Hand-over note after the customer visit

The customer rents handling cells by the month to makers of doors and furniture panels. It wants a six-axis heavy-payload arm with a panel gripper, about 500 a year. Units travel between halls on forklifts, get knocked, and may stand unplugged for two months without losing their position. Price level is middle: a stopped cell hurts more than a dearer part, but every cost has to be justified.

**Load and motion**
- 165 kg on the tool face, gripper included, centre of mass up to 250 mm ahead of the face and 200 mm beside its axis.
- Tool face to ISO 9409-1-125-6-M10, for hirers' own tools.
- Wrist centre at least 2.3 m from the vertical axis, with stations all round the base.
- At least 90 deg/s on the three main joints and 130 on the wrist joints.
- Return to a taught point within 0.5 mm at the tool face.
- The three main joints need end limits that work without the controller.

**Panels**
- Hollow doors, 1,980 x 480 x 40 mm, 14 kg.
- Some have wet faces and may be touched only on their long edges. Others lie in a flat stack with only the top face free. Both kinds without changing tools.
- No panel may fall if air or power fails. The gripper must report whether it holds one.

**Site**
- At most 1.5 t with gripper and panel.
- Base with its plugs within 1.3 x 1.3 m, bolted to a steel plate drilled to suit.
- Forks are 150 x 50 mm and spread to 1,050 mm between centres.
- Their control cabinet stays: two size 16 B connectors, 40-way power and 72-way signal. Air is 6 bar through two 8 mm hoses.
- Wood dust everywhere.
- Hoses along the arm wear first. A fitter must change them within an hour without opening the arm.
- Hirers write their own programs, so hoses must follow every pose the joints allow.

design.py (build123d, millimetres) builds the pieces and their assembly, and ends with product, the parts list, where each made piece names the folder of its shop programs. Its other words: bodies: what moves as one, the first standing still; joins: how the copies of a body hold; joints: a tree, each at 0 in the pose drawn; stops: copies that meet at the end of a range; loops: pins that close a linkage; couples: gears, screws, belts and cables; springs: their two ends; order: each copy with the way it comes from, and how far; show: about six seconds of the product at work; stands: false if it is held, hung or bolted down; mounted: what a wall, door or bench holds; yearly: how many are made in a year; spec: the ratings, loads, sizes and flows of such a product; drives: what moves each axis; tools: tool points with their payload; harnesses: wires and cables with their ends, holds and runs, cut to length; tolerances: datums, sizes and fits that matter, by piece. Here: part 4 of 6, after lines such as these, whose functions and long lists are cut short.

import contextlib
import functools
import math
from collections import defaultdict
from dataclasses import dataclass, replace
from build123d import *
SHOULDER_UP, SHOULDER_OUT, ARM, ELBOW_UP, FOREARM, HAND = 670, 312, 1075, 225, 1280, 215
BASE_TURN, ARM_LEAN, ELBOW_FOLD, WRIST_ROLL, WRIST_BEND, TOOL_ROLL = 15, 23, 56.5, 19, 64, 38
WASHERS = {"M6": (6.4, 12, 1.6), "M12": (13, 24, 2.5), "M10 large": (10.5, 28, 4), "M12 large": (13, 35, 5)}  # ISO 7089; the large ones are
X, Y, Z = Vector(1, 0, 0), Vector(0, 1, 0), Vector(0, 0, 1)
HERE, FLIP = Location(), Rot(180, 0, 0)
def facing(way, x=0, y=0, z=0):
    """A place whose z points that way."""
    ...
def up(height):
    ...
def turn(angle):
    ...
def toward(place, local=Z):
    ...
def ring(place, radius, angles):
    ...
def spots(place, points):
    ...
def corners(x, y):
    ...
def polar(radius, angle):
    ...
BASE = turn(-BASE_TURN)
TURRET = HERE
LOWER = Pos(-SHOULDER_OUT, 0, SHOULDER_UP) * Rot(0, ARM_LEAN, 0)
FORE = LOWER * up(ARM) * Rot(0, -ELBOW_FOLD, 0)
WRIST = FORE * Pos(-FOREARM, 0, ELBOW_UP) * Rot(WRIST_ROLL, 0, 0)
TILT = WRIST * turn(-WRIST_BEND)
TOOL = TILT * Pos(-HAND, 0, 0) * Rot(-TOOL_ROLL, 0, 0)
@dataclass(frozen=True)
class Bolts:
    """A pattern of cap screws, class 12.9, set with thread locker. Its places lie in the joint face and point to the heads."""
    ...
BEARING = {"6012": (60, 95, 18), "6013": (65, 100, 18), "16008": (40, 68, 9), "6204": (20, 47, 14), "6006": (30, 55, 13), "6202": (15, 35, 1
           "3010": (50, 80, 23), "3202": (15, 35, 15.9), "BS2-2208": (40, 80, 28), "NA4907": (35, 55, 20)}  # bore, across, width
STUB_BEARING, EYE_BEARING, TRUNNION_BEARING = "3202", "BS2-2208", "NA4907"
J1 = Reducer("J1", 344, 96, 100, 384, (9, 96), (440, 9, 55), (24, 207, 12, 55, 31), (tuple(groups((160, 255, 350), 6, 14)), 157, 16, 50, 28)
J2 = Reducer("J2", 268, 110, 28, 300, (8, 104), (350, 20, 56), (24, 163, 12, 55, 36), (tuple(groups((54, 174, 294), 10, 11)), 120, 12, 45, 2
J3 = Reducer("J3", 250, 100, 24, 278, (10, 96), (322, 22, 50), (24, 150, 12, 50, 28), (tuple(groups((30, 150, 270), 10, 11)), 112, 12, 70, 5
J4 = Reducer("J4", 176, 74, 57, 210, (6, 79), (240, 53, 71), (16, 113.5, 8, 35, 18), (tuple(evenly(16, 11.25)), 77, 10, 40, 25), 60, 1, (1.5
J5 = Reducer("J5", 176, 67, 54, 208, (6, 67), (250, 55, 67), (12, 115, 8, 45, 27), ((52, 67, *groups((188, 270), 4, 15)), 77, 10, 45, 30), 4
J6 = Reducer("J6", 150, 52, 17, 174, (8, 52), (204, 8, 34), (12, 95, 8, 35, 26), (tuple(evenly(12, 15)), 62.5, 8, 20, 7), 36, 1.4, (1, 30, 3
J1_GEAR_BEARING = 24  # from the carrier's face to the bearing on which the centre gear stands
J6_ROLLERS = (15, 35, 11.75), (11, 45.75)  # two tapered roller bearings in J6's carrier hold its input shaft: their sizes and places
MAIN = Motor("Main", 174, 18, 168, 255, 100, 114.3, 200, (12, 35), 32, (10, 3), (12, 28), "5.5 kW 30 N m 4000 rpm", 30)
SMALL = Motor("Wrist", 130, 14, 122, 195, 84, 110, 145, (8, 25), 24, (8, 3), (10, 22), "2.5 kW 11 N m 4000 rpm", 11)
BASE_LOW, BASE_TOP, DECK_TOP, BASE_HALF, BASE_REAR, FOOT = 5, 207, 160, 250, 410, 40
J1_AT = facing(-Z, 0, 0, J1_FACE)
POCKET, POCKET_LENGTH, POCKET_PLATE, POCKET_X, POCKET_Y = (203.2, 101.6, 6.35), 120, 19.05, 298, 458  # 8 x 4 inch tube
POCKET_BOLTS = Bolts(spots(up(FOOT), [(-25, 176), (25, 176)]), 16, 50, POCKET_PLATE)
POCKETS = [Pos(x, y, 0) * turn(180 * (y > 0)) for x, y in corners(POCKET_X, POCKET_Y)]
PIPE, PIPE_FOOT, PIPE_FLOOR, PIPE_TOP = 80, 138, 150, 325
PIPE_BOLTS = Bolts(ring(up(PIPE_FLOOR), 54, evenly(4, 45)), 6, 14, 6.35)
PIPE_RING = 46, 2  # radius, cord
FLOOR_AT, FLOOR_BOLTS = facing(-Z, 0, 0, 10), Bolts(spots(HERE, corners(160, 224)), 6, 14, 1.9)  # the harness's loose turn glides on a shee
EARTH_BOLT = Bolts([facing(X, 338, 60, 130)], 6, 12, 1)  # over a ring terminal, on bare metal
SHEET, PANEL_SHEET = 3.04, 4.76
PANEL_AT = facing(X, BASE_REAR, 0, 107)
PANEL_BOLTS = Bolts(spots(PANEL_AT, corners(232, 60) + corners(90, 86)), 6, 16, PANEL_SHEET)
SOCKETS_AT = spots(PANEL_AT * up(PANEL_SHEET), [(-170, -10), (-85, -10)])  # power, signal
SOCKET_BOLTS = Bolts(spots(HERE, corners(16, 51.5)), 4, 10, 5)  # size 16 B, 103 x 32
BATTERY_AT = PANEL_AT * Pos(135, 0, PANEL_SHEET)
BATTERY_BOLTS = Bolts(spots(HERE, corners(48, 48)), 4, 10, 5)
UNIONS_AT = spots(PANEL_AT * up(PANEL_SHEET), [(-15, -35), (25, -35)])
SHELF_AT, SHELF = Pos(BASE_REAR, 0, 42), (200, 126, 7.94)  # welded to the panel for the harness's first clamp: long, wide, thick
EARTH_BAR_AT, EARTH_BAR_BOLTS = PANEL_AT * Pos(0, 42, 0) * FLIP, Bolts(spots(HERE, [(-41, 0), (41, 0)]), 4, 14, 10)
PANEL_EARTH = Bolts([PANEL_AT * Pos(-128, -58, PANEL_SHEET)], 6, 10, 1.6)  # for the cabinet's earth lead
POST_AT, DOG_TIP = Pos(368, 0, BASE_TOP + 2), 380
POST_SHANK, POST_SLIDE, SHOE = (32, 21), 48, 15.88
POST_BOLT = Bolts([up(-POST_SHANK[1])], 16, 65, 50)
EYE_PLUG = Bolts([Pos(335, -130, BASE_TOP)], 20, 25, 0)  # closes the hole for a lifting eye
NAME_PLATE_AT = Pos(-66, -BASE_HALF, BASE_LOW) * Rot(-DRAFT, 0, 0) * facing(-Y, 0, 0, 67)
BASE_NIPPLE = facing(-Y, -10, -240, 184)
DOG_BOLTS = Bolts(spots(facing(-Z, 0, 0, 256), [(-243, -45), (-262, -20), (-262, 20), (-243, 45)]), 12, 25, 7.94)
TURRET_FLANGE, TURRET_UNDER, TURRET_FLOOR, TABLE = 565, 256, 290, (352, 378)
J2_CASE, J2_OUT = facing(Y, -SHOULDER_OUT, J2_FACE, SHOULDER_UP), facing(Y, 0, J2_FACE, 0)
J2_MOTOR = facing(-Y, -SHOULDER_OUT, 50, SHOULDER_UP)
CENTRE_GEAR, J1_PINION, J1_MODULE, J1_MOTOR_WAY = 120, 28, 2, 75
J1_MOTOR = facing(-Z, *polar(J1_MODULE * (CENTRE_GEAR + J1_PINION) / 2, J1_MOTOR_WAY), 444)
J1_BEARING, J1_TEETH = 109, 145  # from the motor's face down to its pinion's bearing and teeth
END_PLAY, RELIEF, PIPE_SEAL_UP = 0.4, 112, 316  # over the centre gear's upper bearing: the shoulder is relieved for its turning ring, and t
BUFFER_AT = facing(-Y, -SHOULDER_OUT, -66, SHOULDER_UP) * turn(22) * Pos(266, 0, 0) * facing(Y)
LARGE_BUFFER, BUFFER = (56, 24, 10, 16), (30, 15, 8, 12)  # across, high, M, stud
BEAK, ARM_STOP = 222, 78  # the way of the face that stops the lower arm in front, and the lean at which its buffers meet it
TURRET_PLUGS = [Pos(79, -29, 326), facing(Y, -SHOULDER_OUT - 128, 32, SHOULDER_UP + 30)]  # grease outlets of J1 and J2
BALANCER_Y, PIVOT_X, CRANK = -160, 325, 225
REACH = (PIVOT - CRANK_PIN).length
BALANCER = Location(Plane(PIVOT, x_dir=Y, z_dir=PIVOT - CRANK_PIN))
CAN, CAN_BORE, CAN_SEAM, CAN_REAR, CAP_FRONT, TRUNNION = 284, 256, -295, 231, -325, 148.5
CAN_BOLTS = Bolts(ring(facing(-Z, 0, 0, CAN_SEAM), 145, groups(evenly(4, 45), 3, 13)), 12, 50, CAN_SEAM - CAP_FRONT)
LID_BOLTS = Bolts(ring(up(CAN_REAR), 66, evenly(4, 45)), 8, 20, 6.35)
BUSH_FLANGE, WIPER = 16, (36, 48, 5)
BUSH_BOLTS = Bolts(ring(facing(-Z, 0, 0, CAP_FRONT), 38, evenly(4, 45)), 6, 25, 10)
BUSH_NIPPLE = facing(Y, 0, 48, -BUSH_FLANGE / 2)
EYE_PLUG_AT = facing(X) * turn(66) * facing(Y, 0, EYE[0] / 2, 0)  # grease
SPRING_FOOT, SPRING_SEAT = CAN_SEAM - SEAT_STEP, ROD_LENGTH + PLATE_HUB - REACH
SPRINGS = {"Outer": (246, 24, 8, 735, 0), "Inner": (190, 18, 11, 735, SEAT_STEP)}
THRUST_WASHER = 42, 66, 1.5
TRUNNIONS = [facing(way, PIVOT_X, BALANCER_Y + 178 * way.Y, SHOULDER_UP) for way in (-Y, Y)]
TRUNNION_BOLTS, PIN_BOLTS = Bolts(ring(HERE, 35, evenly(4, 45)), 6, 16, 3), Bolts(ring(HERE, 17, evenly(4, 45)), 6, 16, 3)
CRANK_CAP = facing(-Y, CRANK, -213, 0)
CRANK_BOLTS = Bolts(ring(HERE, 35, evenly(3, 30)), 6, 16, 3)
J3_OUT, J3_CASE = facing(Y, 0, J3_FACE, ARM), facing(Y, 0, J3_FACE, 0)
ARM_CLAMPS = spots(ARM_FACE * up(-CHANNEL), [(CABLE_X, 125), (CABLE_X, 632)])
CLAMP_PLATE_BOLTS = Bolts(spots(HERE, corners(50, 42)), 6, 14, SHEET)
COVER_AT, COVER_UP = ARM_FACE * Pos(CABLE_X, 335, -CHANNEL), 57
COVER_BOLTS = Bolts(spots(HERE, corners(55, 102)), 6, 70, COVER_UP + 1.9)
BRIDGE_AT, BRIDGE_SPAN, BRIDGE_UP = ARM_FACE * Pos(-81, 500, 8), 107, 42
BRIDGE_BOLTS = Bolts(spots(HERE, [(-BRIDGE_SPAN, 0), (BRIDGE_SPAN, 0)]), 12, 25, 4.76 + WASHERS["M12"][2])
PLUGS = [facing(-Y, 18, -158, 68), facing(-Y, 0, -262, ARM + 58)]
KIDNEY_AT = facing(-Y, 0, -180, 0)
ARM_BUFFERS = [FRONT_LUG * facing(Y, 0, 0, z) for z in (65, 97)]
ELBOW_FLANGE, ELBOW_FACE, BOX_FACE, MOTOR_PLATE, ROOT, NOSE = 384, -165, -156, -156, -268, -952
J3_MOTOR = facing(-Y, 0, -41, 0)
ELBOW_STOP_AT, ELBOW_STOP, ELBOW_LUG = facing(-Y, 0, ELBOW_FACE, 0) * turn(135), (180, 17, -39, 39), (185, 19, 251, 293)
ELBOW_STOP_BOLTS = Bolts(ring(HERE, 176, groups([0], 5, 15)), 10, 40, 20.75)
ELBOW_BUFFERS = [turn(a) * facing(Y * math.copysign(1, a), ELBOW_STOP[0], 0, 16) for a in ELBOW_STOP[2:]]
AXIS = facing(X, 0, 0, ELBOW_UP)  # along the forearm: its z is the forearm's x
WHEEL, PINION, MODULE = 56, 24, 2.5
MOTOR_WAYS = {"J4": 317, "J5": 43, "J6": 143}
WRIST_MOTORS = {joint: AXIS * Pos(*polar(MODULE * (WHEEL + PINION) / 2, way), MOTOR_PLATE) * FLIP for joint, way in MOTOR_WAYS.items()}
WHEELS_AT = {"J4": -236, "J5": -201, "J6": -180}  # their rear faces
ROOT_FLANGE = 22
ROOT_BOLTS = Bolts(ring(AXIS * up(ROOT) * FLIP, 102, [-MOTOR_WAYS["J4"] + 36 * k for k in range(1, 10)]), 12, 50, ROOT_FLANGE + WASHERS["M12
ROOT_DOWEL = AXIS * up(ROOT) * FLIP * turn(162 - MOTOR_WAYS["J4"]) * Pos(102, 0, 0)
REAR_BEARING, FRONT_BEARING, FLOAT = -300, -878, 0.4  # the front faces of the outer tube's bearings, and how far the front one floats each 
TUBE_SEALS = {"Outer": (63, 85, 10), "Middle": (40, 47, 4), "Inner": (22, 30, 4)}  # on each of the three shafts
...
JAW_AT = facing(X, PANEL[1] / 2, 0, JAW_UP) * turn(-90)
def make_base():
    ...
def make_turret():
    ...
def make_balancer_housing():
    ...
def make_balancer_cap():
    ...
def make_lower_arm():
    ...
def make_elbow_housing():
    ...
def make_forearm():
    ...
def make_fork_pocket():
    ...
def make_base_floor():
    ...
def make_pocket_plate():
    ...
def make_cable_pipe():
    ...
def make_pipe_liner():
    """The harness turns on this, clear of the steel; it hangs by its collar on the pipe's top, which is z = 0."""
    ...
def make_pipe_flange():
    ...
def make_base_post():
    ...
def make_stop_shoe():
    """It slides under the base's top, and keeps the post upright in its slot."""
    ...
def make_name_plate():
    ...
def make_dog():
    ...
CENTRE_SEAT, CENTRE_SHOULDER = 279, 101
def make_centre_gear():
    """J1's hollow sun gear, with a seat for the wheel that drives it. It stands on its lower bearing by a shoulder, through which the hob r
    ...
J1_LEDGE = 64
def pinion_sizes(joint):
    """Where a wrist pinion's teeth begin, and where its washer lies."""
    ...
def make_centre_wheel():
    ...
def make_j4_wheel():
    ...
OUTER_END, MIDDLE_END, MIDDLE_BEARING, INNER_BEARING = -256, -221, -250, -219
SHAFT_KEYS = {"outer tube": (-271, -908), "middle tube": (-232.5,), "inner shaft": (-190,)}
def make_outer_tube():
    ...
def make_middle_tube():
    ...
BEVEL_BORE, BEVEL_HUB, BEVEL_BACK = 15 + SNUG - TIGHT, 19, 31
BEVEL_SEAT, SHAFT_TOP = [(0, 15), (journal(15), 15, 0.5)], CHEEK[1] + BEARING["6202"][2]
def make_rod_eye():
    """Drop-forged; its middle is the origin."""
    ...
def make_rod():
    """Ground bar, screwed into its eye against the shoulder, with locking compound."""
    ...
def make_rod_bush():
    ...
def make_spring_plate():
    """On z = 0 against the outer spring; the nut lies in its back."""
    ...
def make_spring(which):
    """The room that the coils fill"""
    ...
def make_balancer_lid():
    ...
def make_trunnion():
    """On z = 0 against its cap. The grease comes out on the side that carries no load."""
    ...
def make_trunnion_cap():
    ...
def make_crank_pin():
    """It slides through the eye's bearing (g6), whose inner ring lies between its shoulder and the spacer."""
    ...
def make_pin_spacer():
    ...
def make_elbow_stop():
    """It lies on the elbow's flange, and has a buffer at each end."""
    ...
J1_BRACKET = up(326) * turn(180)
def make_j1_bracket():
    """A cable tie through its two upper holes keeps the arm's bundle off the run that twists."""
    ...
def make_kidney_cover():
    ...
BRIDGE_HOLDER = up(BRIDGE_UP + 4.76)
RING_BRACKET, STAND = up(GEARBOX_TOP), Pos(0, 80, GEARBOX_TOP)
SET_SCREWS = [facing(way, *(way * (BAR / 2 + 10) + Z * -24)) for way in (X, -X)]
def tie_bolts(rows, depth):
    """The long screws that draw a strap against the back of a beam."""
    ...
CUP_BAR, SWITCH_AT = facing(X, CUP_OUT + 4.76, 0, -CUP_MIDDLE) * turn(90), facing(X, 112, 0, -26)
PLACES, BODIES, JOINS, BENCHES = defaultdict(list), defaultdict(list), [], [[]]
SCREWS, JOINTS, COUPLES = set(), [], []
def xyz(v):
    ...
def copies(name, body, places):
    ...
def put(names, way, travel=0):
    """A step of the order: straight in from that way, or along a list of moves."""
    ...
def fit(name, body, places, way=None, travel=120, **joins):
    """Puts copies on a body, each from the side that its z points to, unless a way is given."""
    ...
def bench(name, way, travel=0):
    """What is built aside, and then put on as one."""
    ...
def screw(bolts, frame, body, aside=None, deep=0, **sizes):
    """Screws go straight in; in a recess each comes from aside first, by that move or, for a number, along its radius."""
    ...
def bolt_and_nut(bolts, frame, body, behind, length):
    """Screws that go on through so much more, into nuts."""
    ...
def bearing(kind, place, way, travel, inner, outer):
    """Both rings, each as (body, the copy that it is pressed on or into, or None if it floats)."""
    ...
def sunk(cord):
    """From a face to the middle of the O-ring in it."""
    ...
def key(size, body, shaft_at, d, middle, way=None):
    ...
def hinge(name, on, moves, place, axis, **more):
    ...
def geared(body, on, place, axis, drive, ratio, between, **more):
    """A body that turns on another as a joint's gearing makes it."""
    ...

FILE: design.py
def reducer(r, case, carrier, sense, way, travel, input_gear=None):
    """Case, carrier and an input gear that comes fitted are each (body, place); sense: how the carrier turns in the case, about their z, with the joint."""
    (start, pitch), axis, name, case_moves = r.stack, toward(carrier[1]), r.name, r in (J3, J5)
    parts = copies(f"{name} case", *case) + copies(f"{name} carrier", *carrier) + copies(f"{name} seal", case[0], case[1] * up(r.case[0]))
    parts += copies(f"{name} main bearing", case[0], [case[1] * up(z) for z in (start - bearing_width(r), start + 2 * pitch)])
    parts += copies(f"{name} face O-ring", carrier[0], carrier[1] * FLIP * sunk(r.face_ring[1])) + copies(f"{name} pilot O-ring", case[0], case[1] * up(r.pilot_ring[0]))
    for k, at in enumerate(spots(carrier[1], r.cranks), 1):
        parts += copies(f"{name} crank", f"{name} crank {k}", at)
        driver = (f"{name} front disc", -1, f"{name} front disc-1") if case_moves else (name, -r.pins * sense, parts[1])
        geared(f"{name} crank {k}", carrier[0], at, axis, *driver[:2], [parts[-1], driver[2]], unit=True)
    for side, which, z in ((1, "front", start), (-1, "rear", start + pitch + 0.4)):
        at = carrier[1] * Pos(side * r.throw, 0, z)
        parts += copies(f"{name} {which} disc", f"{name} {which} disc", at)
        driver = (name, r.pins * sense, parts[0]) if case_moves else (f"{name} crank 1", -1, f"{name} crank-1")
        geared(f"{name} {which} disc", f"{name} crank 1", at * Pos(r.cranks[0]), axis, *driver[:2], [parts[-1], driver[2]], unit=True)
    parts += copies(f"{name} input gear", *input_gear) if input_gear else []
    for z in {J1: (J1_GEAR_BEARING,), J6: J6_ROLLERS[1]}.get(r, ()):
        parts += copies(f"{name} gear bearing", carrier[0], carrier[1] * up(z))
    put(parts, way, travel)


def motor(m, joint, body, place, rotor_at, bearings=None):
    parts = [copies(f"{m.name} motor {part}", body, place)[0] for part in ("case", "stator", "brake", "encoder board", "encoder cap")]
    parts += copies(f"{m.name} motor rotor", f"{joint} rotor", rotor_at)
    for z, carried in zip((-14, 2 - m.length), bearings or (body, body)):
        parts += copies(f"{m.name} motor bearing", carried, place * up(z))
    put(parts, -toward(place), 100)
    fit(f"{m.name} motor O-ring", body, place * up(-1.2), travel=70)
    MOTORS[joint] = (m, place, parts[0], parts[4], parts[5])


def end_screw(m, joint, rotor_at, ledge, length, washer=True):
    """It draws a gear against the shoulder of its motor's shaft; the ledge is that far from the shoulder."""
    at, size = rotor_at * up(6 + ledge), f"M{m.thread[0]} large"
    if washer:
        fit(f"Washer {size}", f"{joint} rotor", at)
    screw(Bolts([at], m.thread[0], length, WASHERS[size][2] * washer), HERE, f"{joint} rotor", deep=60)


def cable_clamp(name, body, at):
    CLAMPS[name] = (fit("Cable block" if name in ("base", "J1", "neck") else "Large cable block", body, at, travel=70), at * up(STRAP[1] / 2))
    fit("Cable strap", body, at, travel=70)


def holder(name, body, at, swivel, fasten):
    kind, height, axis = "Swivel" if swivel else "Holder", SWIVEL_UP if swivel else HOLDER_UP, toward(at, Y)
    frame = fit(kind, body, at)
    fasten()
    jaws = fit(f"{kind} insert", body, at, axis, 130, clamp=frame)
    CLAMPS[name] = (jaws, at * up(height))
    for way in (-Y, Y) if swivel else ():
        fit("Hose clip", body, at * facing(way, 0, 38 * way.Y, height), travel=30, clamp=jaws)


MOTORS, CLAMPS = {}, {}

# ---------------------------------------------------------------- base and J1
fit("Base", "base", BASE)
fit("Base floor", "base", BASE * FLOOR_AT, travel=30)
screw(FLOOR_BOLTS, BASE * FLOOR_AT, "base")
fit("Pipe O-ring", "base", BASE * up(PIPE_FLOOR) * sunk(PIPE_RING[1]))
with bench("cable pipe", Z, 220):
    fit("Pipe flange", "base", BASE * up(PIPE_FLOOR), weld=fit("Cable pipe", "base", BASE * up(PIPE_FOOT)), way=-Z, travel=30)
screw(PIPE_BOLTS, BASE, "base")
fit("Pipe liner", "base", up(PIPE_TOP), travel=200, press="Cable pipe-1")
reducer(J1, ("base", BASE * J1_AT), ("turret", J1_AT), -1, Z, 200)
screw(J1.case_bolts(J1_AT), BASE, "base")
centre_angle = -input_angle(J1)
with bench("centre gear", Z, 130):
    fit("Centre gear", "centre gear", turn(centre_angle))
    key(J4_KEY, "centre gear", turn(centre_angle), 100, CENTRE_SEAT + 11)
    fit("Centre wheel", "centre gear", turn(centre_angle) * up(CENTRE_SEAT), travel=50, press="Centre gear-1")
bearing("61819", up(302), Z, 40, ("centre gear", "Centre gear-1"), ("turret", None))
JOINS.append(["Bearing 61819 outer-1", "Turret-1", "glue"])  # retaining compound in its sliding seat
fit("Base post", "post", BASE * POST_AT)
fit("Stop shoe", "post", BASE * POST_AT * up(-POST_SHANK[1] - SHOE), [Z * -40, toward(BASE, X) * 100])
screw(POST_BOLT, BASE * POST_AT, "post")
fit("Name plate", "base", BASE * NAME_PLATE_AT, travel=20, glue="Base-1")
screw(EYE_PLUG, BASE, "base")
fit("Grease nipple", "base", BASE * BASE_NIPPLE, travel=20)
for k, at in enumerate([BASE * at for at in POCKETS], 1):
    with bench(f"fork pocket {k}", toward(at, -Y), 100):
        fit("Fork pocket", "base", at * up(FOOT + POCKET_PLATE + POCKET[1] / 2), weld=fit("Pocket plate", "base", at * up(FOOT)))
    screw(POCKET_BOLTS, at, "base")
fit("Turret", "turret", TURRET, travel=160)
carrier_bolts, overhung = J1.out_bolts(J1_AT), (3, 4, 5, 6, 15)  # by the shoulder drum and the inner cheek
screw(replace(carrier_bolts, places=[p for k, p in enumerate(carrier_bolts.places) if k not in overhung]), TURRET, "turret")
for head in [carrier_bolts.heads[k] for k in overhung]:
    fit("Screw M16x50", "turret", head, [Z * 95, Vector(40 - head.position.X, -120 - head.position.Y), Z * 500])
fit("Grease plug", "turret", TURRET_PLUGS, travel=20)
fit("Pipe seal", "turret", up(PIPE_SEAL_UP), [Z * 140, Y * 400], press="Turret-1")
fit("J1 bracket", "turret", J1_BRACKET, [Z * 70, Y * -200, Z * 400])
screw(J1_BRACKET_BOLTS, TURRET, "turret")
holder("deck", "turret", DECK_HOLDER, False, lambda: screw(HOLDER_BOLTS, DECK_HOLDER, "turret"))
fit("Dog", "turret", up(TURRET_UNDER - DOG_BOLTS.grip), -X)
screw(DOG_BOLTS, TURRET, "turret")
fit("Large buffer", "turret", BUFFER_AT, travel=30)
# The controller ends every range. J1, J2 and J3 have mechanical stops 2 to 3 degrees beyond both ends; the dog takes J1's post along over the last 5 degrees.
JOINTS.append({"name": "post", "type": "slide", "on": "base", "moves": "post", "at": xyz((BASE * POST_AT * up(-10)).position), "axis": xyz(toward(BASE, Y)), "range": [-POST_SLIDE, POST_SLIDE]})
hinge("J1", "base", "turret", J1_AT, Z, range=[-180 - BASE_TURN, 180 - BASE_TURN])
geared("centre gear", "turret", up(270), -Z, "J1 crank 1", -J1.first_stage[2] / J1.first_stage[1], ["Centre gear-1", "J1 crank-1"])

# ---------------------------------------------------------------- J2 and the lower arm
shoulder = LOWER * J2_OUT
reducer(J2, ("turret", J2_CASE), ("lower arm", shoulder), 1, -Y, 190)
screw(J2.case_bolts(J2_CASE), TURRET, "turret")
with bench("J2 motor", Y, 110):
    motor(MAIN, "J2", "turret", J2_MOTOR, J2_MOTOR * turn(-ARM_LEAN))
    fit("J2 input gear", "J2 rotor", shoulder, -Y, 60)
    end_screw(MAIN, "J2", J2_MOTOR, 76, 50, False)
screw(MAIN.bolts(J2_MOTOR), TURRET, "turret")
with bench("arm casting", [Y * -24, Z * 600]):
    fit("Lower arm", "lower arm", LOWER)
    fit("Buffer", "lower arm", [LOWER * at for at in ARM_BUFFERS], travel=30)
screw(J2.out_bolts(J2_OUT), LOWER, "lower arm")
fit("Kidney cover", "lower arm", LOWER * KIDNEY_AT, travel=50, glue="Lower arm-1")
fit("Grease nipple", "lower arm", [LOWER * at for at in PLUGS], travel=20)
hinge("J2", "turret", "lower arm", shoulder, Y, range=[-76 - ARM_LEAN, 60 - ARM_LEAN])
geared("J2 rotor", "turret", J2_MOTOR, Y, "J2", J2.ratio + 1, ["J2 input gear-1", "J2 carrier-1"], unit=True)

# ---------------------------------------------------------------- balancer
rearward, rod_at = toward(BALANCER), BALANCER * up(-REACH)
eye_side = rod_at * facing(X, BEARING[EYE_BEARING][2] / 2)
with bench("balancer", rearward, 750):
    fit("Balancer cap", "balancer", BALANCER)
    bush = BALANCER * up(CAP_FRONT)
    with bench("rod bush", -rearward, 120):
        fit("Rod bush", "balancer", bush)
        fit("Wiper", "balancer", bush * up(WIPER[2] - BUSH_FLANGE) * FLIP, travel=20, press="Rod bush-1")
        fit("Grease nipple", "balancer", bush * BUSH_NIPPLE, travel=20)
    screw(BUSH_BOLTS, BALANCER, "balancer")
    with bench("rod", -rearward, 620):
        fit("Rod eye", "rod", rod_at)
        fit("Rod", "rod", rod_at, travel=40)
        fit("Grease plug", "rod", rod_at * EYE_PLUG_AT, travel=20)
        bearing(EYE_BEARING, eye_side * FLIP, Y, 50, ("lower arm", None), ("rod", "Rod eye-1"))
        fit("Circlip 80", "rod", eye_side, travel=20)
        fit("Pin spacer", "lower arm", eye_side, travel=20)
    for which in ("Inner", "Outer"):  # a press holds them down until the nut is on
        fit(f"{which} spring", "balancer", BALANCER * up(SPRING_FOOT - SPRINGS[which][4]), travel=540)
    fit("Spring plate", "rod", BALANCER * up(SPRING_SEAT), travel=70)
    fit("Nut M24", "rod", BALANCER * up(SPRING_SEAT + 2), travel=40)
    fit("Balancer housing", "balancer", BALANCER, travel=540)
    screw(CAN_BOLTS, BALANCER, "balancer")
    for k, at in enumerate(TRUNNIONS, 1):
        bearing(TRUNNION_BEARING, at * up(TRUNNION - 1.5 - 178) * FLIP, toward(at), 40, ("turret", f"Trunnion-{k}"), ("balancer", "Balancer housing-1"))
        fit("Thrust washer", "balancer", at * up(TRUNNION - 1 - 178), travel=20)
for k, at in enumerate(TRUNNIONS, 1):
    with bench(f"trunnion {k}", toward(at), 60):
        fit("Trunnion", "turret", at)
        fit("Trunnion cap", "turret", at, travel=20)
        screw(PIN_BOLTS, at, "turret")
        fit("Grease nipple", "turret", at * up(10), travel=20)
    screw(TRUNNION_BOLTS, at, "turret")
# With the arm upright, four long screws in the lid's threads jack the spring plate 3 mm forward, until the eye lines up with the fork.
fit("Crank pin", "lower arm", LOWER * CRANK_CAP)
screw(CRANK_BOLTS, LOWER * CRANK_CAP, "lower arm")
fit("Balancer lid", "balancer", BALANCER * up(CAN_REAR), travel=20)
screw(LID_BOLTS, BALANCER, "balancer")
hinge("balancer", "turret", "balancer", BALANCER, Y)
reaches = [abs(complex(PIVOT_X + SHOULDER_OUT) - complex(*polar(CRANK, lean))) for lean in (0, ARM_STOP)]
JOINTS.append({"name": "rod", "type": "slide", "on": "balancer", "moves": "rod", "at": xyz((BALANCER * up(CAN_SEAM)).position), "axis": xyz(-rearward),
               "range": [math.floor(reaches[0] - REACH), math.ceil(reaches[1] - REACH)]})

# ---------------------------------------------------------------- J3, the elbow housing and the forearm
elbow, forward, along = LOWER * J3_OUT, toward(FORE, -X), FORE * AXIS
shafts_at = along * turn(WRIST_ROLL)
with bench("elbow", Y, 60):
    fit("Elbow housing", "forearm", FORE)
    fit("Grease plug", "forearm", [FORE * at for at in ELBOW_PLUGS], travel=20)
    reducer(J3, ("forearm", FORE * J3_CASE), ("lower arm", elbow), -1, -Y, 180)
    screw(J3.case_bolts(J3_CASE), FORE, "forearm")
    with bench("elbow stop", -Y, 60):
        fit("Elbow stop", "forearm", FORE * ELBOW_STOP_AT)
        fit("Buffer", "forearm", [FORE * ELBOW_STOP_AT * at for at in ELBOW_BUFFERS], travel=30)
    screw(ELBOW_STOP_BOLTS, FORE * ELBOW_STOP_AT, "forearm")
screw(J3.out_bolts(J3_OUT), LOWER, "lower arm")
with bench("J3 motor", Y, 110):
    motor(MAIN, "J3", "forearm", FORE * J3_MOTOR * turn(180), LOWER * up(ARM) * J3_MOTOR)
    fit("J3 input gear", "J3 rotor", elbow, -Y, 60)
    end_screw(MAIN, "J3", FORE * J3_MOTOR, 76, 50, False)
screw(MAIN.bolts(J3_MOTOR), FORE, "forearm")
hinge("J3", "lower arm", "forearm", elbow, Y, range=[ELBOW_FOLD - 70, ELBOW_FOLD + 156])  # against the lower arm; with J2's 136 it makes 362
geared("J3 rotor", "forearm", FORE * J3_MOTOR, Y, "J3", -J3.ratio - 1, ["J3 input gear-1", "J3 carrier-1"], unit=True)

fit("Root O-ring", "forearm", along * up(ROOT) * FLIP * sunk(ROOT_RING[1]), travel=20)
fit("Dowel", "forearm", FORE * ROOT_DOWEL * up(-10), travel=30, press="Elbow housing-1")
with bench("forearm", forward, 130):
    fit("Forearm", "forearm", along)
    fit("Grease plug", "forearm", along * NOSE_PLUG, travel=20)
    fit("Outer tube seal", "forearm", along * up(REAR_BEARING - 2) * FLIP, -forward, 70, press="Forearm-1")
    bearing("6012", along * up(REAR_BEARING), -forward, 60, ("outer tube", "Outer tube-1"), ("forearm", "Forearm-1"))
    fit("Circlip 95", "forearm", along * up(REAR_BEARING + 18), travel=40)
    fit("Outer tube", "outer tube", shafts_at, forward, 730)
    fit("Outer tube seal", "forearm", along * up(FRONT_BEARING + 20), forward, 130, press="Forearm-1")
    bearing("6012", along * up(FRONT_BEARING), forward, 110, ("outer tube", "Outer tube-1"), ("forearm", None))
    fit("Circlip 95", "forearm", along * up(FRONT_BEARING - FLOAT) * FLIP, travel=100)
    for middle, out in zip(SHAFT_KEYS["outer tube"], (-forward, forward)):
        key(J4_KEY, "outer tube", shafts_at, 58, middle, [toward(shafts_at, X) * 5, out * 80])
    fit("Middle tube seal", "outer tube", along * up(OUTER_END) * FLIP, -forward, 20, press="Outer tube-1")
    fit("J4 wheel", "outer tube", shafts_at * up(WHEELS_AT["J4"]) * FLIP, -forward, 50, press="Outer tube-1")
    fit("J4 input gear", "outer tube", WRIST * J4_OUT, forward, 90, press="Outer tube-1")
    fit("Middle tube", "middle tube", shafts_at, forward, 780)
    fit("Circlip 40", "middle tube", along * up(MIDDLE_BEARING) * FLIP, -forward, 50)
    bearing("16008", along * up(MIDDLE_BEARING), -forward, 50, ("middle tube", "Middle tube-1"), ("outer tube", "J4 wheel-1"))
    fit("Circlip 68", "outer tube", along * up(MIDDLE_BEARING + 9), travel=40)
    key(J5_KEY, "middle tube", shafts_at, 38, *SHAFT_KEYS["middle tube"], [toward(shafts_at, X) * 4, -forward * 40])
    fit("Inner shaft seal", "middle tube", along * up(MIDDLE_END) * FLIP, -forward, 20, press="Middle tube-1")
    fit("J5 wheel", "middle tube", shafts_at * up(WHEELS_AT["J5"]) * FLIP, -forward, 40, press="Middle tube-1")
    bearing("6204", along * up(INNER_BEARING), -forward, 30, ("inner shaft", "Inner shaft-1"), ("middle tube", "J5 wheel-1"))
    fit("Circlip 47", "middle tube", along * up(INNER_BEARING + 14), travel=20)
    fit("Inner shaft", "inner shaft", shafts_at, forward, 1050)
    key(J6_KEY, "inner shaft", shafts_at, 19, *SHAFT_KEYS["inner shaft"])
    fit("J6 wheel", "inner shaft", shafts_at * up(WHEELS_AT["J6"]) * FLIP, -forward, 40, press="Inner shaft-1")
    reducer(J4, ("forearm", FORE * J4_CASE), ("wrist", WRIST * J4_OUT), 1, forward, 330)
    screw(J4.case_bolts(J4_CASE), FORE, "forearm")
for at in [FORE * p * up(ROOT_FLANGE) for p in ROOT_BOLTS.places]:
    fit("Washer M12", "forearm", at, [toward(at) * 3, toward(at, X) * 60])
screw(ROOT_BOLTS, FORE, "forearm", 120)
for joint, at in WRIST_MOTORS.items():
    pinion_at = FORE * at * turn(-meshed(WRIST_ROLL, WHEEL, PINION, MOTOR_WAYS[joint]))
    carried = {"J4": None, "J5": ("J5 motor bearing", "forearm"), "J6": ("J6 front motor bearing", "J6 rear motor bearing")}[joint]
    with bench(f"{joint} motor", -forward, 120):
        motor(SMALL, joint, "forearm", FORE * at * turn(-90 * (joint == "J6")), pinion_at, carried)
        fit(f"{joint} pinion", f"{joint} rotor", pinion_at * up(6), travel=60)
        end_screw(SMALL, joint, pinion_at, pinion_sizes(joint)[1], 55 if joint == "J4" else 20)
    screw(SMALL.bolts(at), FORE, "forearm")

# ---------------------------------------------------------------- wrist
upward, outward = toward(WRIST), toward(TILT, -X)
in_line, cross_angle = WRIST * facing(X), WRIST_BEND + 180 / SMALL_BEVEL[1]
idler_angle = meshed(cross_angle, CHEEK_GEAR, CHEEK_GEAR, 180)
counter_angle = meshed(idler_angle, CHEEK_GEAR, CHEEK_GEAR, 180)
J6_INPUT_ANGLE = counter_angle - 180 / SMALL_BEVEL[1]


def small_bevel(body, apex, shaft, key_way=None):
    """With its shim and key."""
    fit("Shim 15", body, apex * up(BEVEL_BACK), -toward(apex), 30)
    key(BEVEL_KEY, body, apex, 15, 22, key_way)
    fit("Small bevel", body, apex, -toward(apex), 30, press=shaft)


def large_bevel(body, apex):
    """With its shim and bearing."""
    gear = fit("Large bevel", body, apex)
    fit("Shim 50", body, apex * up(41), travel=70)
    bearing("3010", apex * up(41 + SHIM), toward(apex), 70, (body, gear), ("wrist", "Wrist body-1"))


def cheek_shaft(body, x, angle, housing):
    """One of the three upright shafts with its bearings and gears; the housing holds its lower bearing."""
    at = TILT * Pos(x, 0, 0) * turn(angle)
    with bench(body, upward, 110):
        shaft = fit("Idler shaft" if body == "idler" else "Cross shaft", body, at)
        kind, z = ("6202", ROOM_FLOOR - BEARING["6202"][2]) if body == "idler" else ("6006", LOWER_BEARING)
        bearing(kind, at * up(z), -upward, 50, (body, shaft), housing)
        key(J6_KEY, body, at, 19, GEARS_UP + 8)
        if body != "idler":
            small_bevel(body, at, shaft)
    if body == "cross shaft":
        fit("Wrist seal", "wrist", at * up(49), travel=80, press="Wrist body-1")
        fit("Cheek seal", "tilt", at * up(74) * FLIP, upward, 60, press="Tilt housing-1")
    fit("Cheek gear", body, at * up(GEARS_UP), travel=40, press=shaft)
    bearing("6202", at * up(CHEEK[1]), upward, 20, (body, shaft), ("tilt", "Cheek cover-1"))
    fit("Shim 25", "tilt", at * up(SHAFT_TOP), travel=20)


with bench("wrist", forward, 220):
    fit("Wrist body", "wrist", WRIST)
    fit("Grease plug", "wrist", [WRIST * at for at in WRIST_PLUGS], travel=20)
    with bench("input bevels", -forward, 270):
        large_bevel("middle tube", in_line)
        fit("J6 stub", "inner shaft", in_line, forward, 120)
        bearing(STUB_BEARING, in_line * up(BEVEL_BACK + SHIM), forward, 40, ("inner shaft", "J6 stub-1"), ("middle tube", "Large bevel-1"))
        small_bevel("inner shaft", in_line, "J6 stub-1", [toward(in_line, X) * 4, forward * 30])
    fit("Long thrust sleeve", "wrist", in_line, travel=210)
    fit("Tilt housing", "tilt", TILT, outward, 260)
    with bench("J5 bevel", -upward, 70):
        large_bevel("J5 input", WRIST * facing(-Z))
    fit("Short thrust sleeve", "wrist", WRIST * facing(-Z), travel=70)
    reducer(J5, ("tilt", TILT * J5_AT), ("wrist", WRIST * J5_AT), 1, -upward, 90, ("J5 input", WRIST * J5_AT))
    screw(J5.out_bolts(J5_AT), WRIST, "wrist", 120)
    cover = TILT * J5_AT * up(J5.flange[2])
    fit("Cover O-ring", "tilt", cover * sunk(COVER_RING[1]), travel=30)
    fit("J5 cover", "tilt", cover, travel=30)
    fit("Grease plug", "tilt", cover * up(25), travel=20)
    screw(J5.case_bolts(J5_AT, True), TILT, "tilt")
    j6_input = TILT * J6_AT * turn(J6_INPUT_ANGLE)
    with bench("J6 reducer", outward, 120):
        reducer(J6, ("tilt", TILT * J6_AT), ("tool", TILT * J6_AT * turn(-TOOL_ROLL)), 1, outward, 100, ("J6 input", j6_input))
        small_bevel("J6 input", j6_input * up(COUNTER_X - J6_FACE) * FLIP, "J6 input gear-1")
    screw(J6.case_bolts(J6_AT), TILT, "tilt")
    cheek = ("tilt", "Tilt housing-1")
    cheek_shaft("cross shaft", 0, cross_angle, ("wrist", "Wrist body-1"))
    cheek_shaft("counter shaft", COUNTER_X, counter_angle, cheek)
    cheek_shaft("idler", COUNTER_X / 2, idler_angle, cheek)
    fit("Small dowel", "tilt", spots(TILT * up(CHEEK[1] - 8), CHEEK_DOWELS), travel=30, press="Tilt housing-1")
    cover = TILT * up(CHEEK[1])
    with bench("cheek cover", upward, 20):
        fit("Cheek cover", "tilt", cover)
        fit("Cheek O-ring", "tilt", cover * FLIP * sunk(CHEEK_RING[1]), travel=20)
        fit("Grease plug", "tilt", cover * CHEEK_PLUG, travel=20)
    screw(CHEEK_BOLTS, TILT, "tilt")
    fit("Tool flange", "tool", TOOL * facing(X), outward, 30)
    screw(J6.out_bolts(facing(X, HAND + J6_FACE)), TOOL, "tool")
    fit("Grease plug", "tool", TOOL * facing(-X, 6), travel=20)
    fit("Dowel", "tool", TOOL * facing(-X, 10, 62.5, 0), travel=30, press="Tool flange-1")
screw(J4.out_bolts(J4_OUT), WRIST, "wrist", 60)
fit("Patch", "wrist", WRIST * PATCH_AT, travel=20)
screw(PATCH_BOLTS, WRIST * PATCH_AT, "wrist")

SPUR = -WHEEL / PINION
hinge("J4", "forearm", "wrist", WRIST * J4_OUT, -forward, range=[-360 - WRIST_ROLL, 360 - WRIST_ROLL])
hinge("J5", "wrist", "tilt", WRIST * J5_AT, upward, range=[WRIST_BEND - 125, WRIST_BEND + 125])
hinge("J6", "tilt", "tool", TILT * J6_AT, -outward, range=[TOOL_ROLL - 360, TOOL_ROLL + 360])
geared("outer tube", "forearm", along * up(-570), -forward, "J4", J4.ratio + 1, ["J4 input gear-1", "J4 carrier-1"], unit=True)
geared("J4 rotor", "forearm", FORE * WRIST_MOTORS["J4"], -forward, "outer tube", SPUR, ["J4 pinion-1", "J4 wheel-1"])
geared("J5 input", "wrist", WRIST * J5_AT, upward, "J5 crank 1", J5.ratio / J5.pins, ["J5 input gear-1", "J5 crank-1"])
geared("middle tube", "wrist", in_line * up(52), -forward, "J5 input", 1, ["Large bevel-1", "Large bevel-2"])
for body, on, drive in (("J5 motor bearing", "forearm", "J4"), ("J5 rotor", "J5 motor bearing", "middle tube")):
    geared(body, on, FORE * WRIST_MOTORS["J5"], -forward, drive, SPUR, ["J5 pinion-1", "J5 wheel-1"])
geared("J6 input", "tilt", TILT * J6_AT, -outward, "J6", J6.ratio + 1, ["J6 input gear-1", "J6 carrier-1"], unit=True)
geared("counter shaft", "tilt", TILT * Pos(COUNTER_X, 0, 60), upward, "J6 input", 1, ["Small bevel-4", "Small bevel-2"])
geared("idler", "tilt", TILT * Pos(COUNTER_X / 2, 0, GEARS_UP), upward, "counter shaft", -1, ["Cheek gear-3", "Cheek gear-2"])
geared("cross shaft", "tilt", TILT * up(76), upward, "idler", -1, ["Cheek gear-1", "Cheek gear-3"])
for body, on, drive in (("stub bearing", "wrist", "J5"), ("inner shaft", "stub bearing", "cross shaft")):
    geared(body, on, in_line * up(24), -forward, drive, -1, ["Small bevel-1", "Small bevel-3"])
for body, on, drive in (("J6 front motor bearing", "forearm", "J4"), ("J6 rear motor bearing", "J6 front motor bearing", "stub bearing"), ("J6 rotor", "J6 rear motor bearing", "inner shaft")):
    geared(body, on, FORE * WRIST_MOTORS["J6"], -forward, drive, SPUR, ["J6 pinion-1", "J6 wheel-1"])

# ---------------------------------------------------------------- cable clamps, covers and the dress pack's holders
# The arm's harness is drawn up through J1 now, and each slit block and strap is shut round it. The J1 motor comes after the strap that it hides.
cable_clamp("J1", "turret", J1_CLAMP)
screw(STRAP_BOLTS, J1_CLAMP, "turret")
pinion_at = J1_MOTOR * turn(-meshed(centre_angle, CENTRE_GEAR, J1_PINION, J1_MOTOR_WAY))
with bench("J1 motor", [Z * 170, Y * 250]):
    motor(MAIN, "J1", "turret", J1_MOTOR * turn(-90), pinion_at)
    fit("J1 pinion", "J1 rotor", pinion_at * up(6), travel=60)
    end_screw(MAIN, "J1", pinion_at, J1_LEDGE, 45)
    bearing("6013", J1_MOTOR * up(J1_BEARING), -Z, 70, ("J1 rotor", "J1 pinion-1"), ("turret", "Turret-1"))
for head in MAIN.bolts(J1_MOTOR).heads:
    fit("Screw M12x35", "turret", head, [Z * 40, X * math.copysign(45, head.position.X - J1_MOTOR.position.X), Y * 250])
geared("J1 rotor", "turret", J1_MOTOR, -Z, "centre gear", -CENTRE_GEAR / J1_PINION, ["J1 pinion-1", "Centre wheel-1"])
with bench("turret clamp", [Y * 2, Vector(-30, 0, 60), Z * 120, Y * -100]):
    fit("Cheek plate", "turret", CHEEK_PLATE)
    cable_clamp("turret", "turret", TURRET_CLAMP)
    screw(STRAP_BOLTS, TURRET_CLAMP, "turret", length=12)
screw(CHEEK_PLATE_BOLTS, CHEEK_PLATE, "turret", X * -200)
for name, at in zip(("low", "high"), ARM_CLAMPS):
    fit("Clamp plate", "lower arm", LOWER * at, travel=30)
    screw(CLAMP_PLATE_BOLTS, LOWER * at, "lower arm")
    cable_clamp(name, "lower arm", LOWER * at * up(SHEET))
    screw(STRAP_BOLTS, LOWER * at, "lower arm", grip=2 * SHEET)
fit("Spacer", "lower arm", COVER_BOLTS.at(LOWER * COVER_AT).places, travel=30)
fit("Arm cover", "lower arm", LOWER * COVER_AT * up(COVER_UP), travel=40)
screw(COVER_BOLTS, LOWER * COVER_AT, "lower arm")
for name, at in zip(("elbow", "neck"), ELBOW_CLAMPS):
    cable_clamp(name, "forearm", FORE * at)
    screw(STRAP_BOLTS, FORE * at, "forearm", length=16)
CLAMPS["motors"] = (fit(f"Hose holder {MOTOR_BUNDLE}", "forearm", FORE * MOTOR_CLIP.places[0], travel=40), FORE * MOTOR_CLIP.places[0] * Pos(MOTOR_BUNDLE / 2 + 12, 0, MOTOR_BUNDLE / 2 + 2.5))
screw(MOTOR_CLIP, FORE, "forearm")

for name, at in zip(("rear", "front"), TURRET_HOLDERS):
    fit("Holder plate", "turret", at * up(-4.76), travel=30)
    holder(name, "turret", at, False, lambda: screw(HOLDER_BOLTS, at * up(-4.76), "turret", grip=10.76, length=20))
with bench("bridge", toward(LOWER * BRIDGE_AT), 80):
    at = LOWER * BRIDGE_AT * BRIDGE_HOLDER
    fit("Bridge", "lower arm", LOWER * BRIDGE_AT)
    holder("arm", "lower arm", at, True, lambda: bolt_and_nut(HOLDER_BOLTS, at, "lower arm", 4.76, 20))
fit("Washer M12", "lower arm", BRIDGE_BOLTS.at(LOWER * BRIDGE_AT * up(4.76)).places, travel=20)
screw(BRIDGE_BOLTS, LOWER * BRIDGE_AT, "lower arm")
for name, bracket, foot, at, bolts in (("ring", "Ring bracket", RING_BRACKET, RING_GUIDE, RING_BRACKET_BOLTS), ("stand", "Holder stand", STAND, STAND_HOLDER, STAND_BOLTS)):
    with bench(name, toward(FORE), 150):
        fit(bracket, "forearm", FORE * foot)
        holder(name, "forearm", FORE * at, name == "ring", lambda: bolt_and_nut(HOLDER_BOLTS, FORE * at, "forearm", bolts.grip, 20))
    screw(bolts, FORE, "forearm")
fit("Rail", "forearm", FORE * RAIL_AT, travel=40)
screw(RAIL_BOLTS, FORE, "forearm")
with bench("bar", toward(FORE), 60):
    fit("Bar block", "forearm", FORE * RAIL_BLOCK, -forward, 200, clamp=fit("Bent bar", "forearm", FORE * up(BAR_UP)))

screw(BLOCK_BOLTS, FORE * RAIL_BLOCK, "forearm")
fit("Bar head", "forearm", FORE * BAR_HOLDER, travel=50)
fit("Set screw", "forearm", [FORE * BAR_HOLDER * at for at in SET_SCREWS], travel=30)
holder("wrist", "forearm", FORE * BAR_HOLDER, True, lambda: screw(HOLDER_BOLTS, FORE * BAR_HOLDER, "forearm"))

# ---------------------------------------------------------------- gripper
CYLINDERS, SENSORS, STEMS, CLIPS = {}, [], [], {}
CLIP_BORES = {"clamp top": 20, "clamp middle": 20, "clamp low": 17, "cup top": 20, "cup middle": 17, "cup low": 13}
station_places = [CLAMP_BEAM * facing(-X, -40, 40, z) for z in STATIONS]
bracket_places = [CUP_BEAM * facing(-Y, 0, 0, z) for z in (*CUPS, SWITCH_UP)]
clip_places = {"clamp top": CLAMP_BEAM * facing(X, 40, 20, 250), "clamp middle": CLAMP_BEAM * facing(X, 40, 20, 130), "clamp low": CLAMP_BEAM * facing(X, 40, 20, -520),
               "cup top": CUP_BEAM * facing(X, 40, 20, 190), "cup middle": CUP_BEAM * facing(X, 40, 20, -240), "cup low": CUP_BEAM * facing(X, 40, 20, -520)}


def beam(name, frame, plate_at, depth, fixings):
    """A beam with a slot nut for each screw, and the plate and straps that hold it."""
    fit(name, "tool", TOOL * frame * Pos(0, depth / 2, 0))
    fit("Slot nut", "tool", [TOOL * p for bolts in (SLOT_BOLTS.at(plate_at), *fixings) for p in bolts.places], toward(TOOL), 1350)
    strapped("Beam plate", plate_at, SLOT_BOLTS, (-TIE_Y, TIE_Y), depth)


def strapped(name, at, bolts, rows, depth):
    fit(name, "tool", TOOL * at, travel=40)
    screw(bolts, TOOL * at, "tool")
    fit("Tie strap", "tool", [TOOL * at * Pos(0, y, -depth - TIE_STRAP) for y in rows], -toward(TOOL * at), 40)
    screw(tie_bolts(rows, depth), TOOL * at, "tool")


def hose_clips(beam_name):
    for name, at in clip_places.items():
        if name.startswith(beam_name):
            bore = CLIP_BORES[name]
            CLIPS[name] = (fit(f"Hose holder {bore}", "tool", TOOL * at, travel=40), TOOL * at * Pos(bore / 2 + 12, 0, bore / 2 + 2.5))
            screw(Bolts([at], 8, 14, 2), TOOL, "tool")


def clips_on(beam_name):
    return Bolts([at for name, at in clip_places.items() if name.startswith(beam_name)], 8, 14, 2)


def jaw(level, side, at, sensor_side):
    """A guided cylinder with its upright, two fingers and their pads."""
    name = f"{level} {side.lower()} jaw"
    cylinder = copies(f"{side} cylinder body", "tool", at) + copies(f"{side} cylinder rod", name, at) + copies(f"{side} cylinder switch", "tool", at * CYLINDER_SWITCH)
    put(cylinder, toward(at), 60)
    CYLINDERS[name] = (side, at, cylinder)
    screw(CYLINDER_BOLTS, at, "tool")
    upright = at * JAW_AT
    face = upright * up(JAW_BOLTS.grip)
    fit("Upright", name, upright, travel=30)
    screw(JAW_BOLTS, upright, name)
    for y in (-FINGER_UP, FINGER_UP):
        with bench(f"{name} {'upper' if toward(face, Y).Z * y > 0 else 'lower'} finger", toward(face), 40):
            fit("Finger", name, face * Pos(0, y, 0))
            pad = fit("Pad", name, upright * Pos(0, y, PAD_FACING), -toward(face), 30)
            screw(PAD_BOLTS, face * Pos(0, y, 0), name)
            fit("Pad facing", name, upright * Pos(0, y, 0), -toward(face), 30, glue=pad)
        screw(FINGER_BOLTS, face * Pos(0, y, 0), name)
    if sensor_side:
        plate_at = face * Pos(0, sensor_side * SENSOR_UP, 0)
        fit("Sensor plate", name, plate_at, travel=30)
        screw(SENSOR_PLATE_BOLTS, plate_at, name)
        for x in SENSOR_X:
            sensor(name, plate_at * Pos(x, 0, SENSOR_PLATE_BOLTS.grip))
    # The range is from the panel outward; a near jaw's spare stroke is left out
    JOINTS.append({"name": name, "type": "slide", "on": "tool", "moves": name, "at": xyz((at * Pos(180, 0, CYLINDER_THICK / 2)).position), "axis": xyz(toward(at, X)), "range": [0, JAW_STROKE]})


def sensor(body, at):
    SENSORS.append((fit("Sensor", body, at, travel=30), at * up(24)))


with bench("gripper", outward, 30):
    fit("Tool frame", "tool", TOOL)
    foot = TOOL * POST_FOOT
    at = foot * facing(X, BLOCK[1] / 2, -POST_RING, BLOCK[1] / 2)
    with bench("post", outward, 40):
        post = fit("Tool post", "tool", foot * facing(-Y, 0, BLOCK[2] / 2, BLOCK[1] / 2))
        fit("Bar block", "tool", [foot, at * turn(90) * up(-BLOCK[1])], toward(foot, -Y), 450, clamp=post)
        holder("tool", "tool", at, True, lambda: bolt_and_nut(HOLDER_BOLTS, at, "tool", BLOCK[1], 65))
    screw(BLOCK_BOLTS, foot, "tool")
    with bench("clamp beam", -toward(TOOL * BEAM_PLATES[0]), 60):
        beam("Clamp beam", CLAMP_BEAM, BEAM_PLATES[0], 80, [*map(STATION_BOLTS.at, station_places), SPLITTER_BOLTS.at(SPLITTER_AT), clips_on("clamp")])
        for level, at, sensor_side in zip(("upper", "lower"), station_places, (1, -1)):
            strapped("Station plate", at, STATION_BOLTS, [STATION_TIE], 80)
            jaw(level, "Far", TOOL * at * up(BEAM_PLATE), 0)
            jaw(level, "Near", TOOL * at * up(BEAM_PLATE) * turn(180), sensor_side)
        fit("Splitter", "tool", TOOL * SPLITTER_AT, travel=40)
        screw(SPLITTER_BOLTS, TOOL * SPLITTER_AT, "tool")
        hose_clips("clamp")
    with bench("cup beam", -toward(TOOL * BEAM_PLATES[1]), 40):
        beam("Cup beam", CUP_BEAM, BEAM_PLATES[1], 40, [*map(CUP_BOLTS.at, bracket_places), ISLAND_BOLTS.at(ISLAND_AT), clips_on("cup")])
        for k, at in enumerate([TOOL * at for at in bracket_places[:-1]], 1):
            with bench(f"cups {k}", toward(at), 80):
                fit("Cup bracket", "tool", at)
                fit("Cup bar", "tool", at * CUP_BAR, travel=20)
                screw(replace(CUP_BAR_BOLTS, places=[p * FLIP for p in CUP_BAR_BOLTS.places]), at * CUP_BAR, "tool")
                for stem_at in spots(at * CUP_BAR * up(7.94), [(-CUP_SPREAD, 0), (CUP_SPREAD, 0)]):
                    put(copies("Cup stem", "tool", stem_at) + copies("Cup", "tool", stem_at), toward(stem_at), 30)
                    STEMS.append(stem_at)
            screw(CUP_BOLTS, at, "tool")
        at = TOOL * bracket_places[-1]
        fit("Switch bracket", "tool", at, travel=60)
        screw(CUP_BOLTS, at, "tool")
        SENSORS.append((fit("Block sensor", "tool", at * SWITCH_AT, travel=30), at * SWITCH_AT * up(-14) * FLIP))
        fit("Valve island", "tool", TOOL * ISLAND_AT, travel=40)
        screw(ISLAND_BOLTS, TOOL * ISLAND_AT, "tool")
        hose_clips("cup")
    for at in BEAM_PLATES:
        screw(WING_BOLTS, TOOL * at, "tool")
screw(TOOL_BOLTS, TOOL, "tool")
fit("Panel", "tool", TOOL * CLAMP_BEAM * Pos(PANEL_X, 40, PANEL_FOOT), toward(TOOL * CLAMP_BEAM, -X), 100)

# ---------------------------------------------------------------- connectors
# The harness has slack enough in the base to be clamped and wired to the panel outside it.
screw(EARTH_BOLT, BASE, "base", deep=80)
with bench("connector panel", toward(BASE, X), SHELF[0] + 20):
    fit("Panel shelf", "base", BASE * SHELF_AT, toward(BASE, -X), 30, weld=fit("Connector panel", "base", BASE * PANEL_AT))
    fit("Earth bar", "base", BASE * EARTH_BAR_AT, travel=20)
    screw(EARTH_BAR_BOLTS, BASE * EARTH_BAR_AT, "base")
    fit("Washer M6", "base", PANEL_EARTH.at(BASE).places, travel=20)
    screw(PANEL_EARTH, BASE, "base")
    for at in SOCKETS_AT:
        put(copies("Socket", "base", BASE * at) + copies("Hood", "base", BASE * at) + copies("Hood lever", "base", ring(BASE * at, 0, (0, 180))), toward(BASE, X), 30)
        screw(SOCKET_BOLTS, BASE * at, "base")
    put(copies("Battery case", "base", BASE * BATTERY_AT) + copies("Cell", "base", spots(BASE * BATTERY_AT * up(-62), corners(18, 18))) + copies("Battery lid", "base", BASE * BATTERY_AT), toward(BASE, X), 90)
    screw(BATTERY_BOLTS, BASE * BATTERY_AT, "base")
    fit("Air union", "base", [BASE * at for at in UNIONS_AT], travel=30)
    fit("Thin nut M12", "base", [BASE * at * up(-PANEL_SHEET) * FLIP for at in UNIONS_AT], travel=30)
    cable_clamp("base", "base", BASE * BASE_CLAMP)
    screw(STRAP_BOLTS, BASE * BASE_CLAMP, "base", length=12)
screw(PANEL_BOLTS, BASE, "base")


if __name__ == "__main__":
    assembly = Compound(children=[
        *[place * make_base() for place in PLACES["Base"]],  # Base
        *[place * make_base_floor() for place in PLACES["Base floor"]],  # Base floor
        *[place * make_screw(6, 14) for place in PLACES["Screw M6x14"]],  # Screw M6x14
        *[place * make_o_ring(*PIPE_RING) for place in PLACES["Pipe O-ring"]],  # Pipe O-ring
        *[place * make_cable_pipe() for place in PLACES["Cable pipe"]],  # Cable pipe
        *[place * make_pipe_flange() for place in PLACES["Pipe flange"]],  # Pipe flange
        *[place * make_pipe_liner() for place in PLACES["Pipe liner"]],  # Pipe liner
        *[place * make_reducer_case(J1, -BASE_TURN) for place in PLACES["J1 case"]],  # J1 case
        *[place * make_carrier(J1) for place in PLACES["J1 carrier"]],  # J1 carrier
        *[place * make_lip_seal(J1.carrier, J1.carrier + 14, 6) for place in PLACES["J1 seal"]],  # J1 seal
        *[place * make_ring(J1.carrier + 14, J1.carrier + 0.1, bearing_width(J1)) for place in PLACES["J1 main bearing"]],  # J1 main bearing
        *[place * make_o_ring(*J1.face_ring) for place in PLACES["J1 face O-ring"]],  # J1 face O-ring
        *[place * make_pilot_o_ring(J1) for place in PLACES["J1 pilot O-ring"]],  # J1 pilot O-ring
        *[place * make_crank(J1) for place in PLACES["J1 crank"]],  # J1 crank
        *[place * make_disc(J1, 1) for place in PLACES["J1 front disc"]],  # J1 front disc
        *[place * make_disc(J1, -1) for place in PLACES["J1 rear disc"]],  # J1 rear disc
        *[place * make_ring(120, 95.1, 13) for place in PLACES["J1 gear bearing"]],  # J1 gear bearing
        *[place * make_screw(12, 55) for place in PLACES["Screw M12x55"]],  # Screw M12x55
        *[place * make_centre_gear() for place in PLACES["Centre gear"]],  # Centre gear
        *[place * make_key(*J4_KEY) for place in PLACES["Key 12x6x18"]],  # Key 12x6x18
        *[place * make_centre_wheel() for place in PLACES["Centre wheel"]],  # Centre wheel
        *[place * make_bearing_ring("61819", "inner") for place in PLACES["Bearing 61819 inner"]],  # Bearing 61819 inner
        *[place * make_bearing_ring("61819", "outer") for place in PLACES["Bearing 61819 outer"]],  # Bearing 61819 outer
        *[place * make_base_post() for place in PLACES["Base post"]],  # Base post
        *[place * make_stop_shoe() for place in PLACES["Stop shoe"]],  # Stop shoe
        *[place * make_screw(16, 65) for place in PLACES["Screw M16x65"]],  # Screw M16x65
        *[place * make_name_plate() for place in PLACES["Name plate"]],  # Name plate
        *[place * make_screw(20, 25) for place in PLACES["Screw M20x25"]],  # Screw M20x25
        *[place * make_nipple() for place in PLACES["Grease nipple"]],  # Grease nipple
        *[place * make_pocket_plate() for place in PLACES["Pocket plate"]],  # Pocket plate
        *[place * make_fork_pocket() for place in PLACES["Fork pocket"]],  # Fork pocket
        *[place * make_turret() for place in PLACES["Turret"]],  # Turret
        *[place * make_screw(16, 50) for place in PLACES["Screw M16x50"]],  # Screw M16x50
        *[place * make_plug() for place in PLACES["Grease plug"]],  # Grease plug
        *[place * make_lip_seal(PIPE, 100, 10) for place in PLACES["Pipe seal"]],  # Pipe seal
        *[place * make_j1_bracket() for place in PLACES["J1 bracket"]],  # J1 bracket
        *[place * make_screw(8, 16) for place in PLACES["Screw M8x16"]],  # Screw M8x16
        *[place * make_holder(HOLDER_UP) for place in PLACES["Holder"]],  # Holder
        *[place * make_holder_jaws(HOLDER_UP, 36) for place in PLACES["Holder insert"]],  # Holder insert
        *[place * make_dog() for place in PLACES["Dog"]],  # Dog
        *[place * make_screw(12, 25) for place in PLACES["Screw M12x25"]],  # Screw M12x25
        *[place * make_buffer(*LARGE_BUFFER) for place in PLACES["Large buffer"]],  # Large buffer
        *[place * make_reducer_case(J2, ARM_LEAN) for place in PLACES["J2 case"]],  # J2 case
        *[place * make_carrier(J2) for place in PLACES["J2 carrier"]],  # J2 carrier
        *[place * make_lip_seal(J2.carrier, J2.carrier + 14, 6) for place in PLACES["J2 seal"]],  # J2 seal
        *[place * make_ring(J2.carrier + 14, J2.carrier + 0.1, bearing_width(J2)) for place in PLACES["J2 main bearing"]],  # J2 main bearing
        *[place * make_o_ring(*J2.face_ring) for place in PLACES["J2 face O-ring"]],  # J2 face O-ring
        *[place * make_pilot_o_ring(J2) for place in PLACES["J2 pilot O-ring"]],  # J2 pilot O-ring
        *[place * make_crank(J2) for place in PLACES["J2 crank"]],  # J2 crank
        *[place * make_disc(J2, 1) for place in PLACES["J2 front disc"]],  # J2 front disc
        *[place * make_disc(J2, -1) for place in PLACES["J2 rear disc"]],  # J2 rear disc
        *[place * make_motor_case(MAIN) for place in PLACES["Main motor case"]],  # Main motor case
        *[place * make_stator(MAIN) for place in PLACES["Main motor stator"]],  # Main motor stator
        *[place * make_brake(MAIN) for place in PLACES["Main motor brake"]],  # Main motor brake
        *[place * make_encoder_board(MAIN) for place in PLACES["Main motor encoder board"]],  # Main motor encoder board
        *[place * make_encoder_cap(MAIN) for place in PLACES["Main motor encoder cap"]],  # Main motor encoder cap
        *[place * make_rotor(MAIN) for place in PLACES["Main motor rotor"]],  # Main motor rotor
        *[place * make_ring(MAIN.shaft + 30, MAIN.shaft + 3.1, 12) for place in PLACES["Main motor bearing"]],  # Main motor bearing
        *[place * make_o_ring(MAIN.pilot / 2 + 2.5, 3) for place in PLACES["Main motor O-ring"]],  # Main motor O-ring
        *[place * make_input_gear(J2) for place in PLACES["J2 input gear"]],  # J2 input gear
        *[place * make_screw(12, 50) for place in PLACES["Screw M12x50"]],  # Screw M12x50
        *[place * make_screw(12, 35) for place in PLACES["Screw M12x35"]],  # Screw M12x35
        *[place * make_lower_arm() for place in PLACES["Lower arm"]],  # Lower arm
        *[place * make_buffer(*BUFFER) for place in PLACES["Buffer"]],  # Buffer
        *[place * make_screw(12, 45) for place in PLACES["Screw M12x45"]],  # Screw M12x45
        *[place * make_kidney_cover() for place in PLACES["Kidney cover"]],  # Kidney cover
        *[place * make_balancer_cap() for place in PLACES["Balancer cap"]],  # Balancer cap
        *[place * make_rod_bush() for place in PLACES["Rod bush"]],  # Rod bush
        *[place * make_lip_seal(*WIPER) for place in PLACES["Wiper"]],  # Wiper
        *[place * make_screw(6, 25) for place in PLACES["Screw M6x25"]],  # Screw M6x25
        *[place * make_rod_eye() for place in PLACES["Rod eye"]],  # Rod eye
        *[place * make_rod() for place in PLACES["Rod"]],  # Rod
        *[place * make_bearing_ring("BS2-2208", "inner") for place in PLACES["Bearing BS2-2208 inner"]],  # Bearing BS2-2208 inner
        *[place * make_bearing_ring("BS2-2208", "outer") for place in PLACES["Bearing BS2-2208 outer"]],  # Bearing BS2-2208 outer
        *[place * make_circlip(80) for place in PLACES["Circlip 80"]],  # Circlip 80
        *[place * make_pin_spacer() for place in PLACES["Pin spacer"]],  # Pin spacer
        *[place * make_spring("Inner") for place in PLACES["Inner spring"]],  # Inner spring
        *[place * make_spring("Outer") for place in PLACES["Outer spring"]],  # Outer spring
        *[place * make_spring_plate() for place in PLACES["Spring plate"]],  # Spring plate
        *[place * make_nut(24, 36, 21.5) for place in PLACES["Nut M24"]],  # Nut M24
        *[place * make_balancer_housing() for place in PLACES["Balancer housing"]],  # Balancer housing
        *[place * make_bearing_ring("NA4907", "inner") for place in PLACES["Bearing NA4907 inner"]],  # Bearing NA4907 inner
        *[place * make_bearing_ring("NA4907", "outer") for place in PLACES["Bearing NA4907 outer"]],  # Bearing NA4907 outer
        *[place * make_washer(*THRUST_WASHER) for place in PLACES["Thrust washer"]],  # Thrust washer
        *[place * make_trunnion() for place in PLACES["Trunnion"]],  # Trunnion
        *[place * make_trunnion_cap() for place in PLACES["Trunnion cap"]],  # Trunnion cap
        *[place * make_screw(6, 16) for place in PLACES["Screw M6x16"]],  # Screw M6x16
        *[place * make_crank_pin() for place in PLACES["Crank pin"]],  # Crank pin
        *[place * make_balancer_lid() for place in PLACES["Balancer lid"]],  # Balancer lid
        *[place * make_screw(8, 20) for place in PLACES["Screw M8x20"]],  # Screw M8x20
        *[place * make_elbow_housing() for place in PLACES["Elbow housing"]],  # Elbow housing
        *[place * make_reducer_case(J3, ELBOW_FOLD) for place in PLACES["J3 case"]],  # J3 case
        *[place * make_carrier(J3) for place in PLACES["J3 carrier"]],  # J3 carrier
        *[place * make_lip_seal(J3.carrier, J3.carrier + 14, 6) for place in PLACES["J3 seal"]],  # J3 seal
        *[place * make_ring(J3.carrier + 14, J3.carrier + 0.1, bearing_width(J3)) for place in PLACES["J3 main bearing"]],  # J3 main bearing
        *[place * make_o_ring(*J3.face_ring) for place in PLACES["J3 face O-ring"]],  # J3 face O-ring
        *[place * make_pilot_o_ring(J3) for place in PLACES["J3 pilot O-ring"]],  # J3 pilot O-ring
        *[place * make_crank(J3) for place in PLACES["J3 crank"]],  # J3 crank
        *[place * make_disc(J3, 1) for place in PLACES["J3 front disc"]],  # J3 front disc
        *[place * make_disc(J3, -1) for place in PLACES["J3 rear disc"]],  # J3 rear disc
        *[place * make_elbow_stop() for place in PLACES["Elbow stop"]],  # Elbow stop
        *[place * make_screw(10, 40) for place in PLACES["Screw M10x40"]],  # Screw M10x40
        *[place * make_screw(12, 70) for place in PLACES["Screw M12x70"]],  # Screw M12x70
        *[place * make_input_gear(J3) for place in PLACES["J3 input gear"]],  # J3 input gear
        *[place * make_o_ring(*ROOT_RING) for place in PLACES["Root O-ring"]],  # Root O-ring
        *[place * make_dowel(10, 20) for place in PLACES["Dowel"]],  # Dowel
        *[place * make_forearm() for place in PLACES["Forearm"]],  # Forearm
        *[place * make_lip_seal(*TUBE_SEALS["Outer"]) for place in PLACES["Outer tube seal"]],  # Outer tube seal
        *[place * make_bearing_ring("6012", "inner") for place in PLACES["Bearing 6012 inner"]],  # Bearing 6012 inner
        *[place * make_bearing_ring("6012", "outer") for place in PLACES["Bearing 6012 outer"]],  # Bearing 6012 outer
        *[place * make_circlip(95) for place in PLACES["Circlip 95"]],  # Circlip 95
        *[place * make_outer_tube() for place in PLACES["Outer tube"]],  # Outer tube
        *[place * make_lip_seal(*TUBE_SEALS["Middle"]) for place in PLACES["Middle tube seal"]],  # Middle tube seal
        *[place * make_j4_wheel() for place in PLACES["J4 wheel"]],  # J4 wheel
        *[place * make_input_gear(J4) for place in PLACES["J4 input gear"]],  # J4 input gear
        *[place * make_middle_tube() for place in PLACES["Middle tube"]],  # Middle tube
        *[place * make_circlip(40) for place in PLACES["Circlip 40"]],  # Circlip 40
        *[place * make_bearing_ring("16008", "inner") for place in PLACES["Bearing 16008 inner"]],  # Bearing 16008 inner
        *[place * make_bearing_ring("16008", "outer") for place in PLACES["Bearing 16008 outer"]],  # Bearing 16008 outer
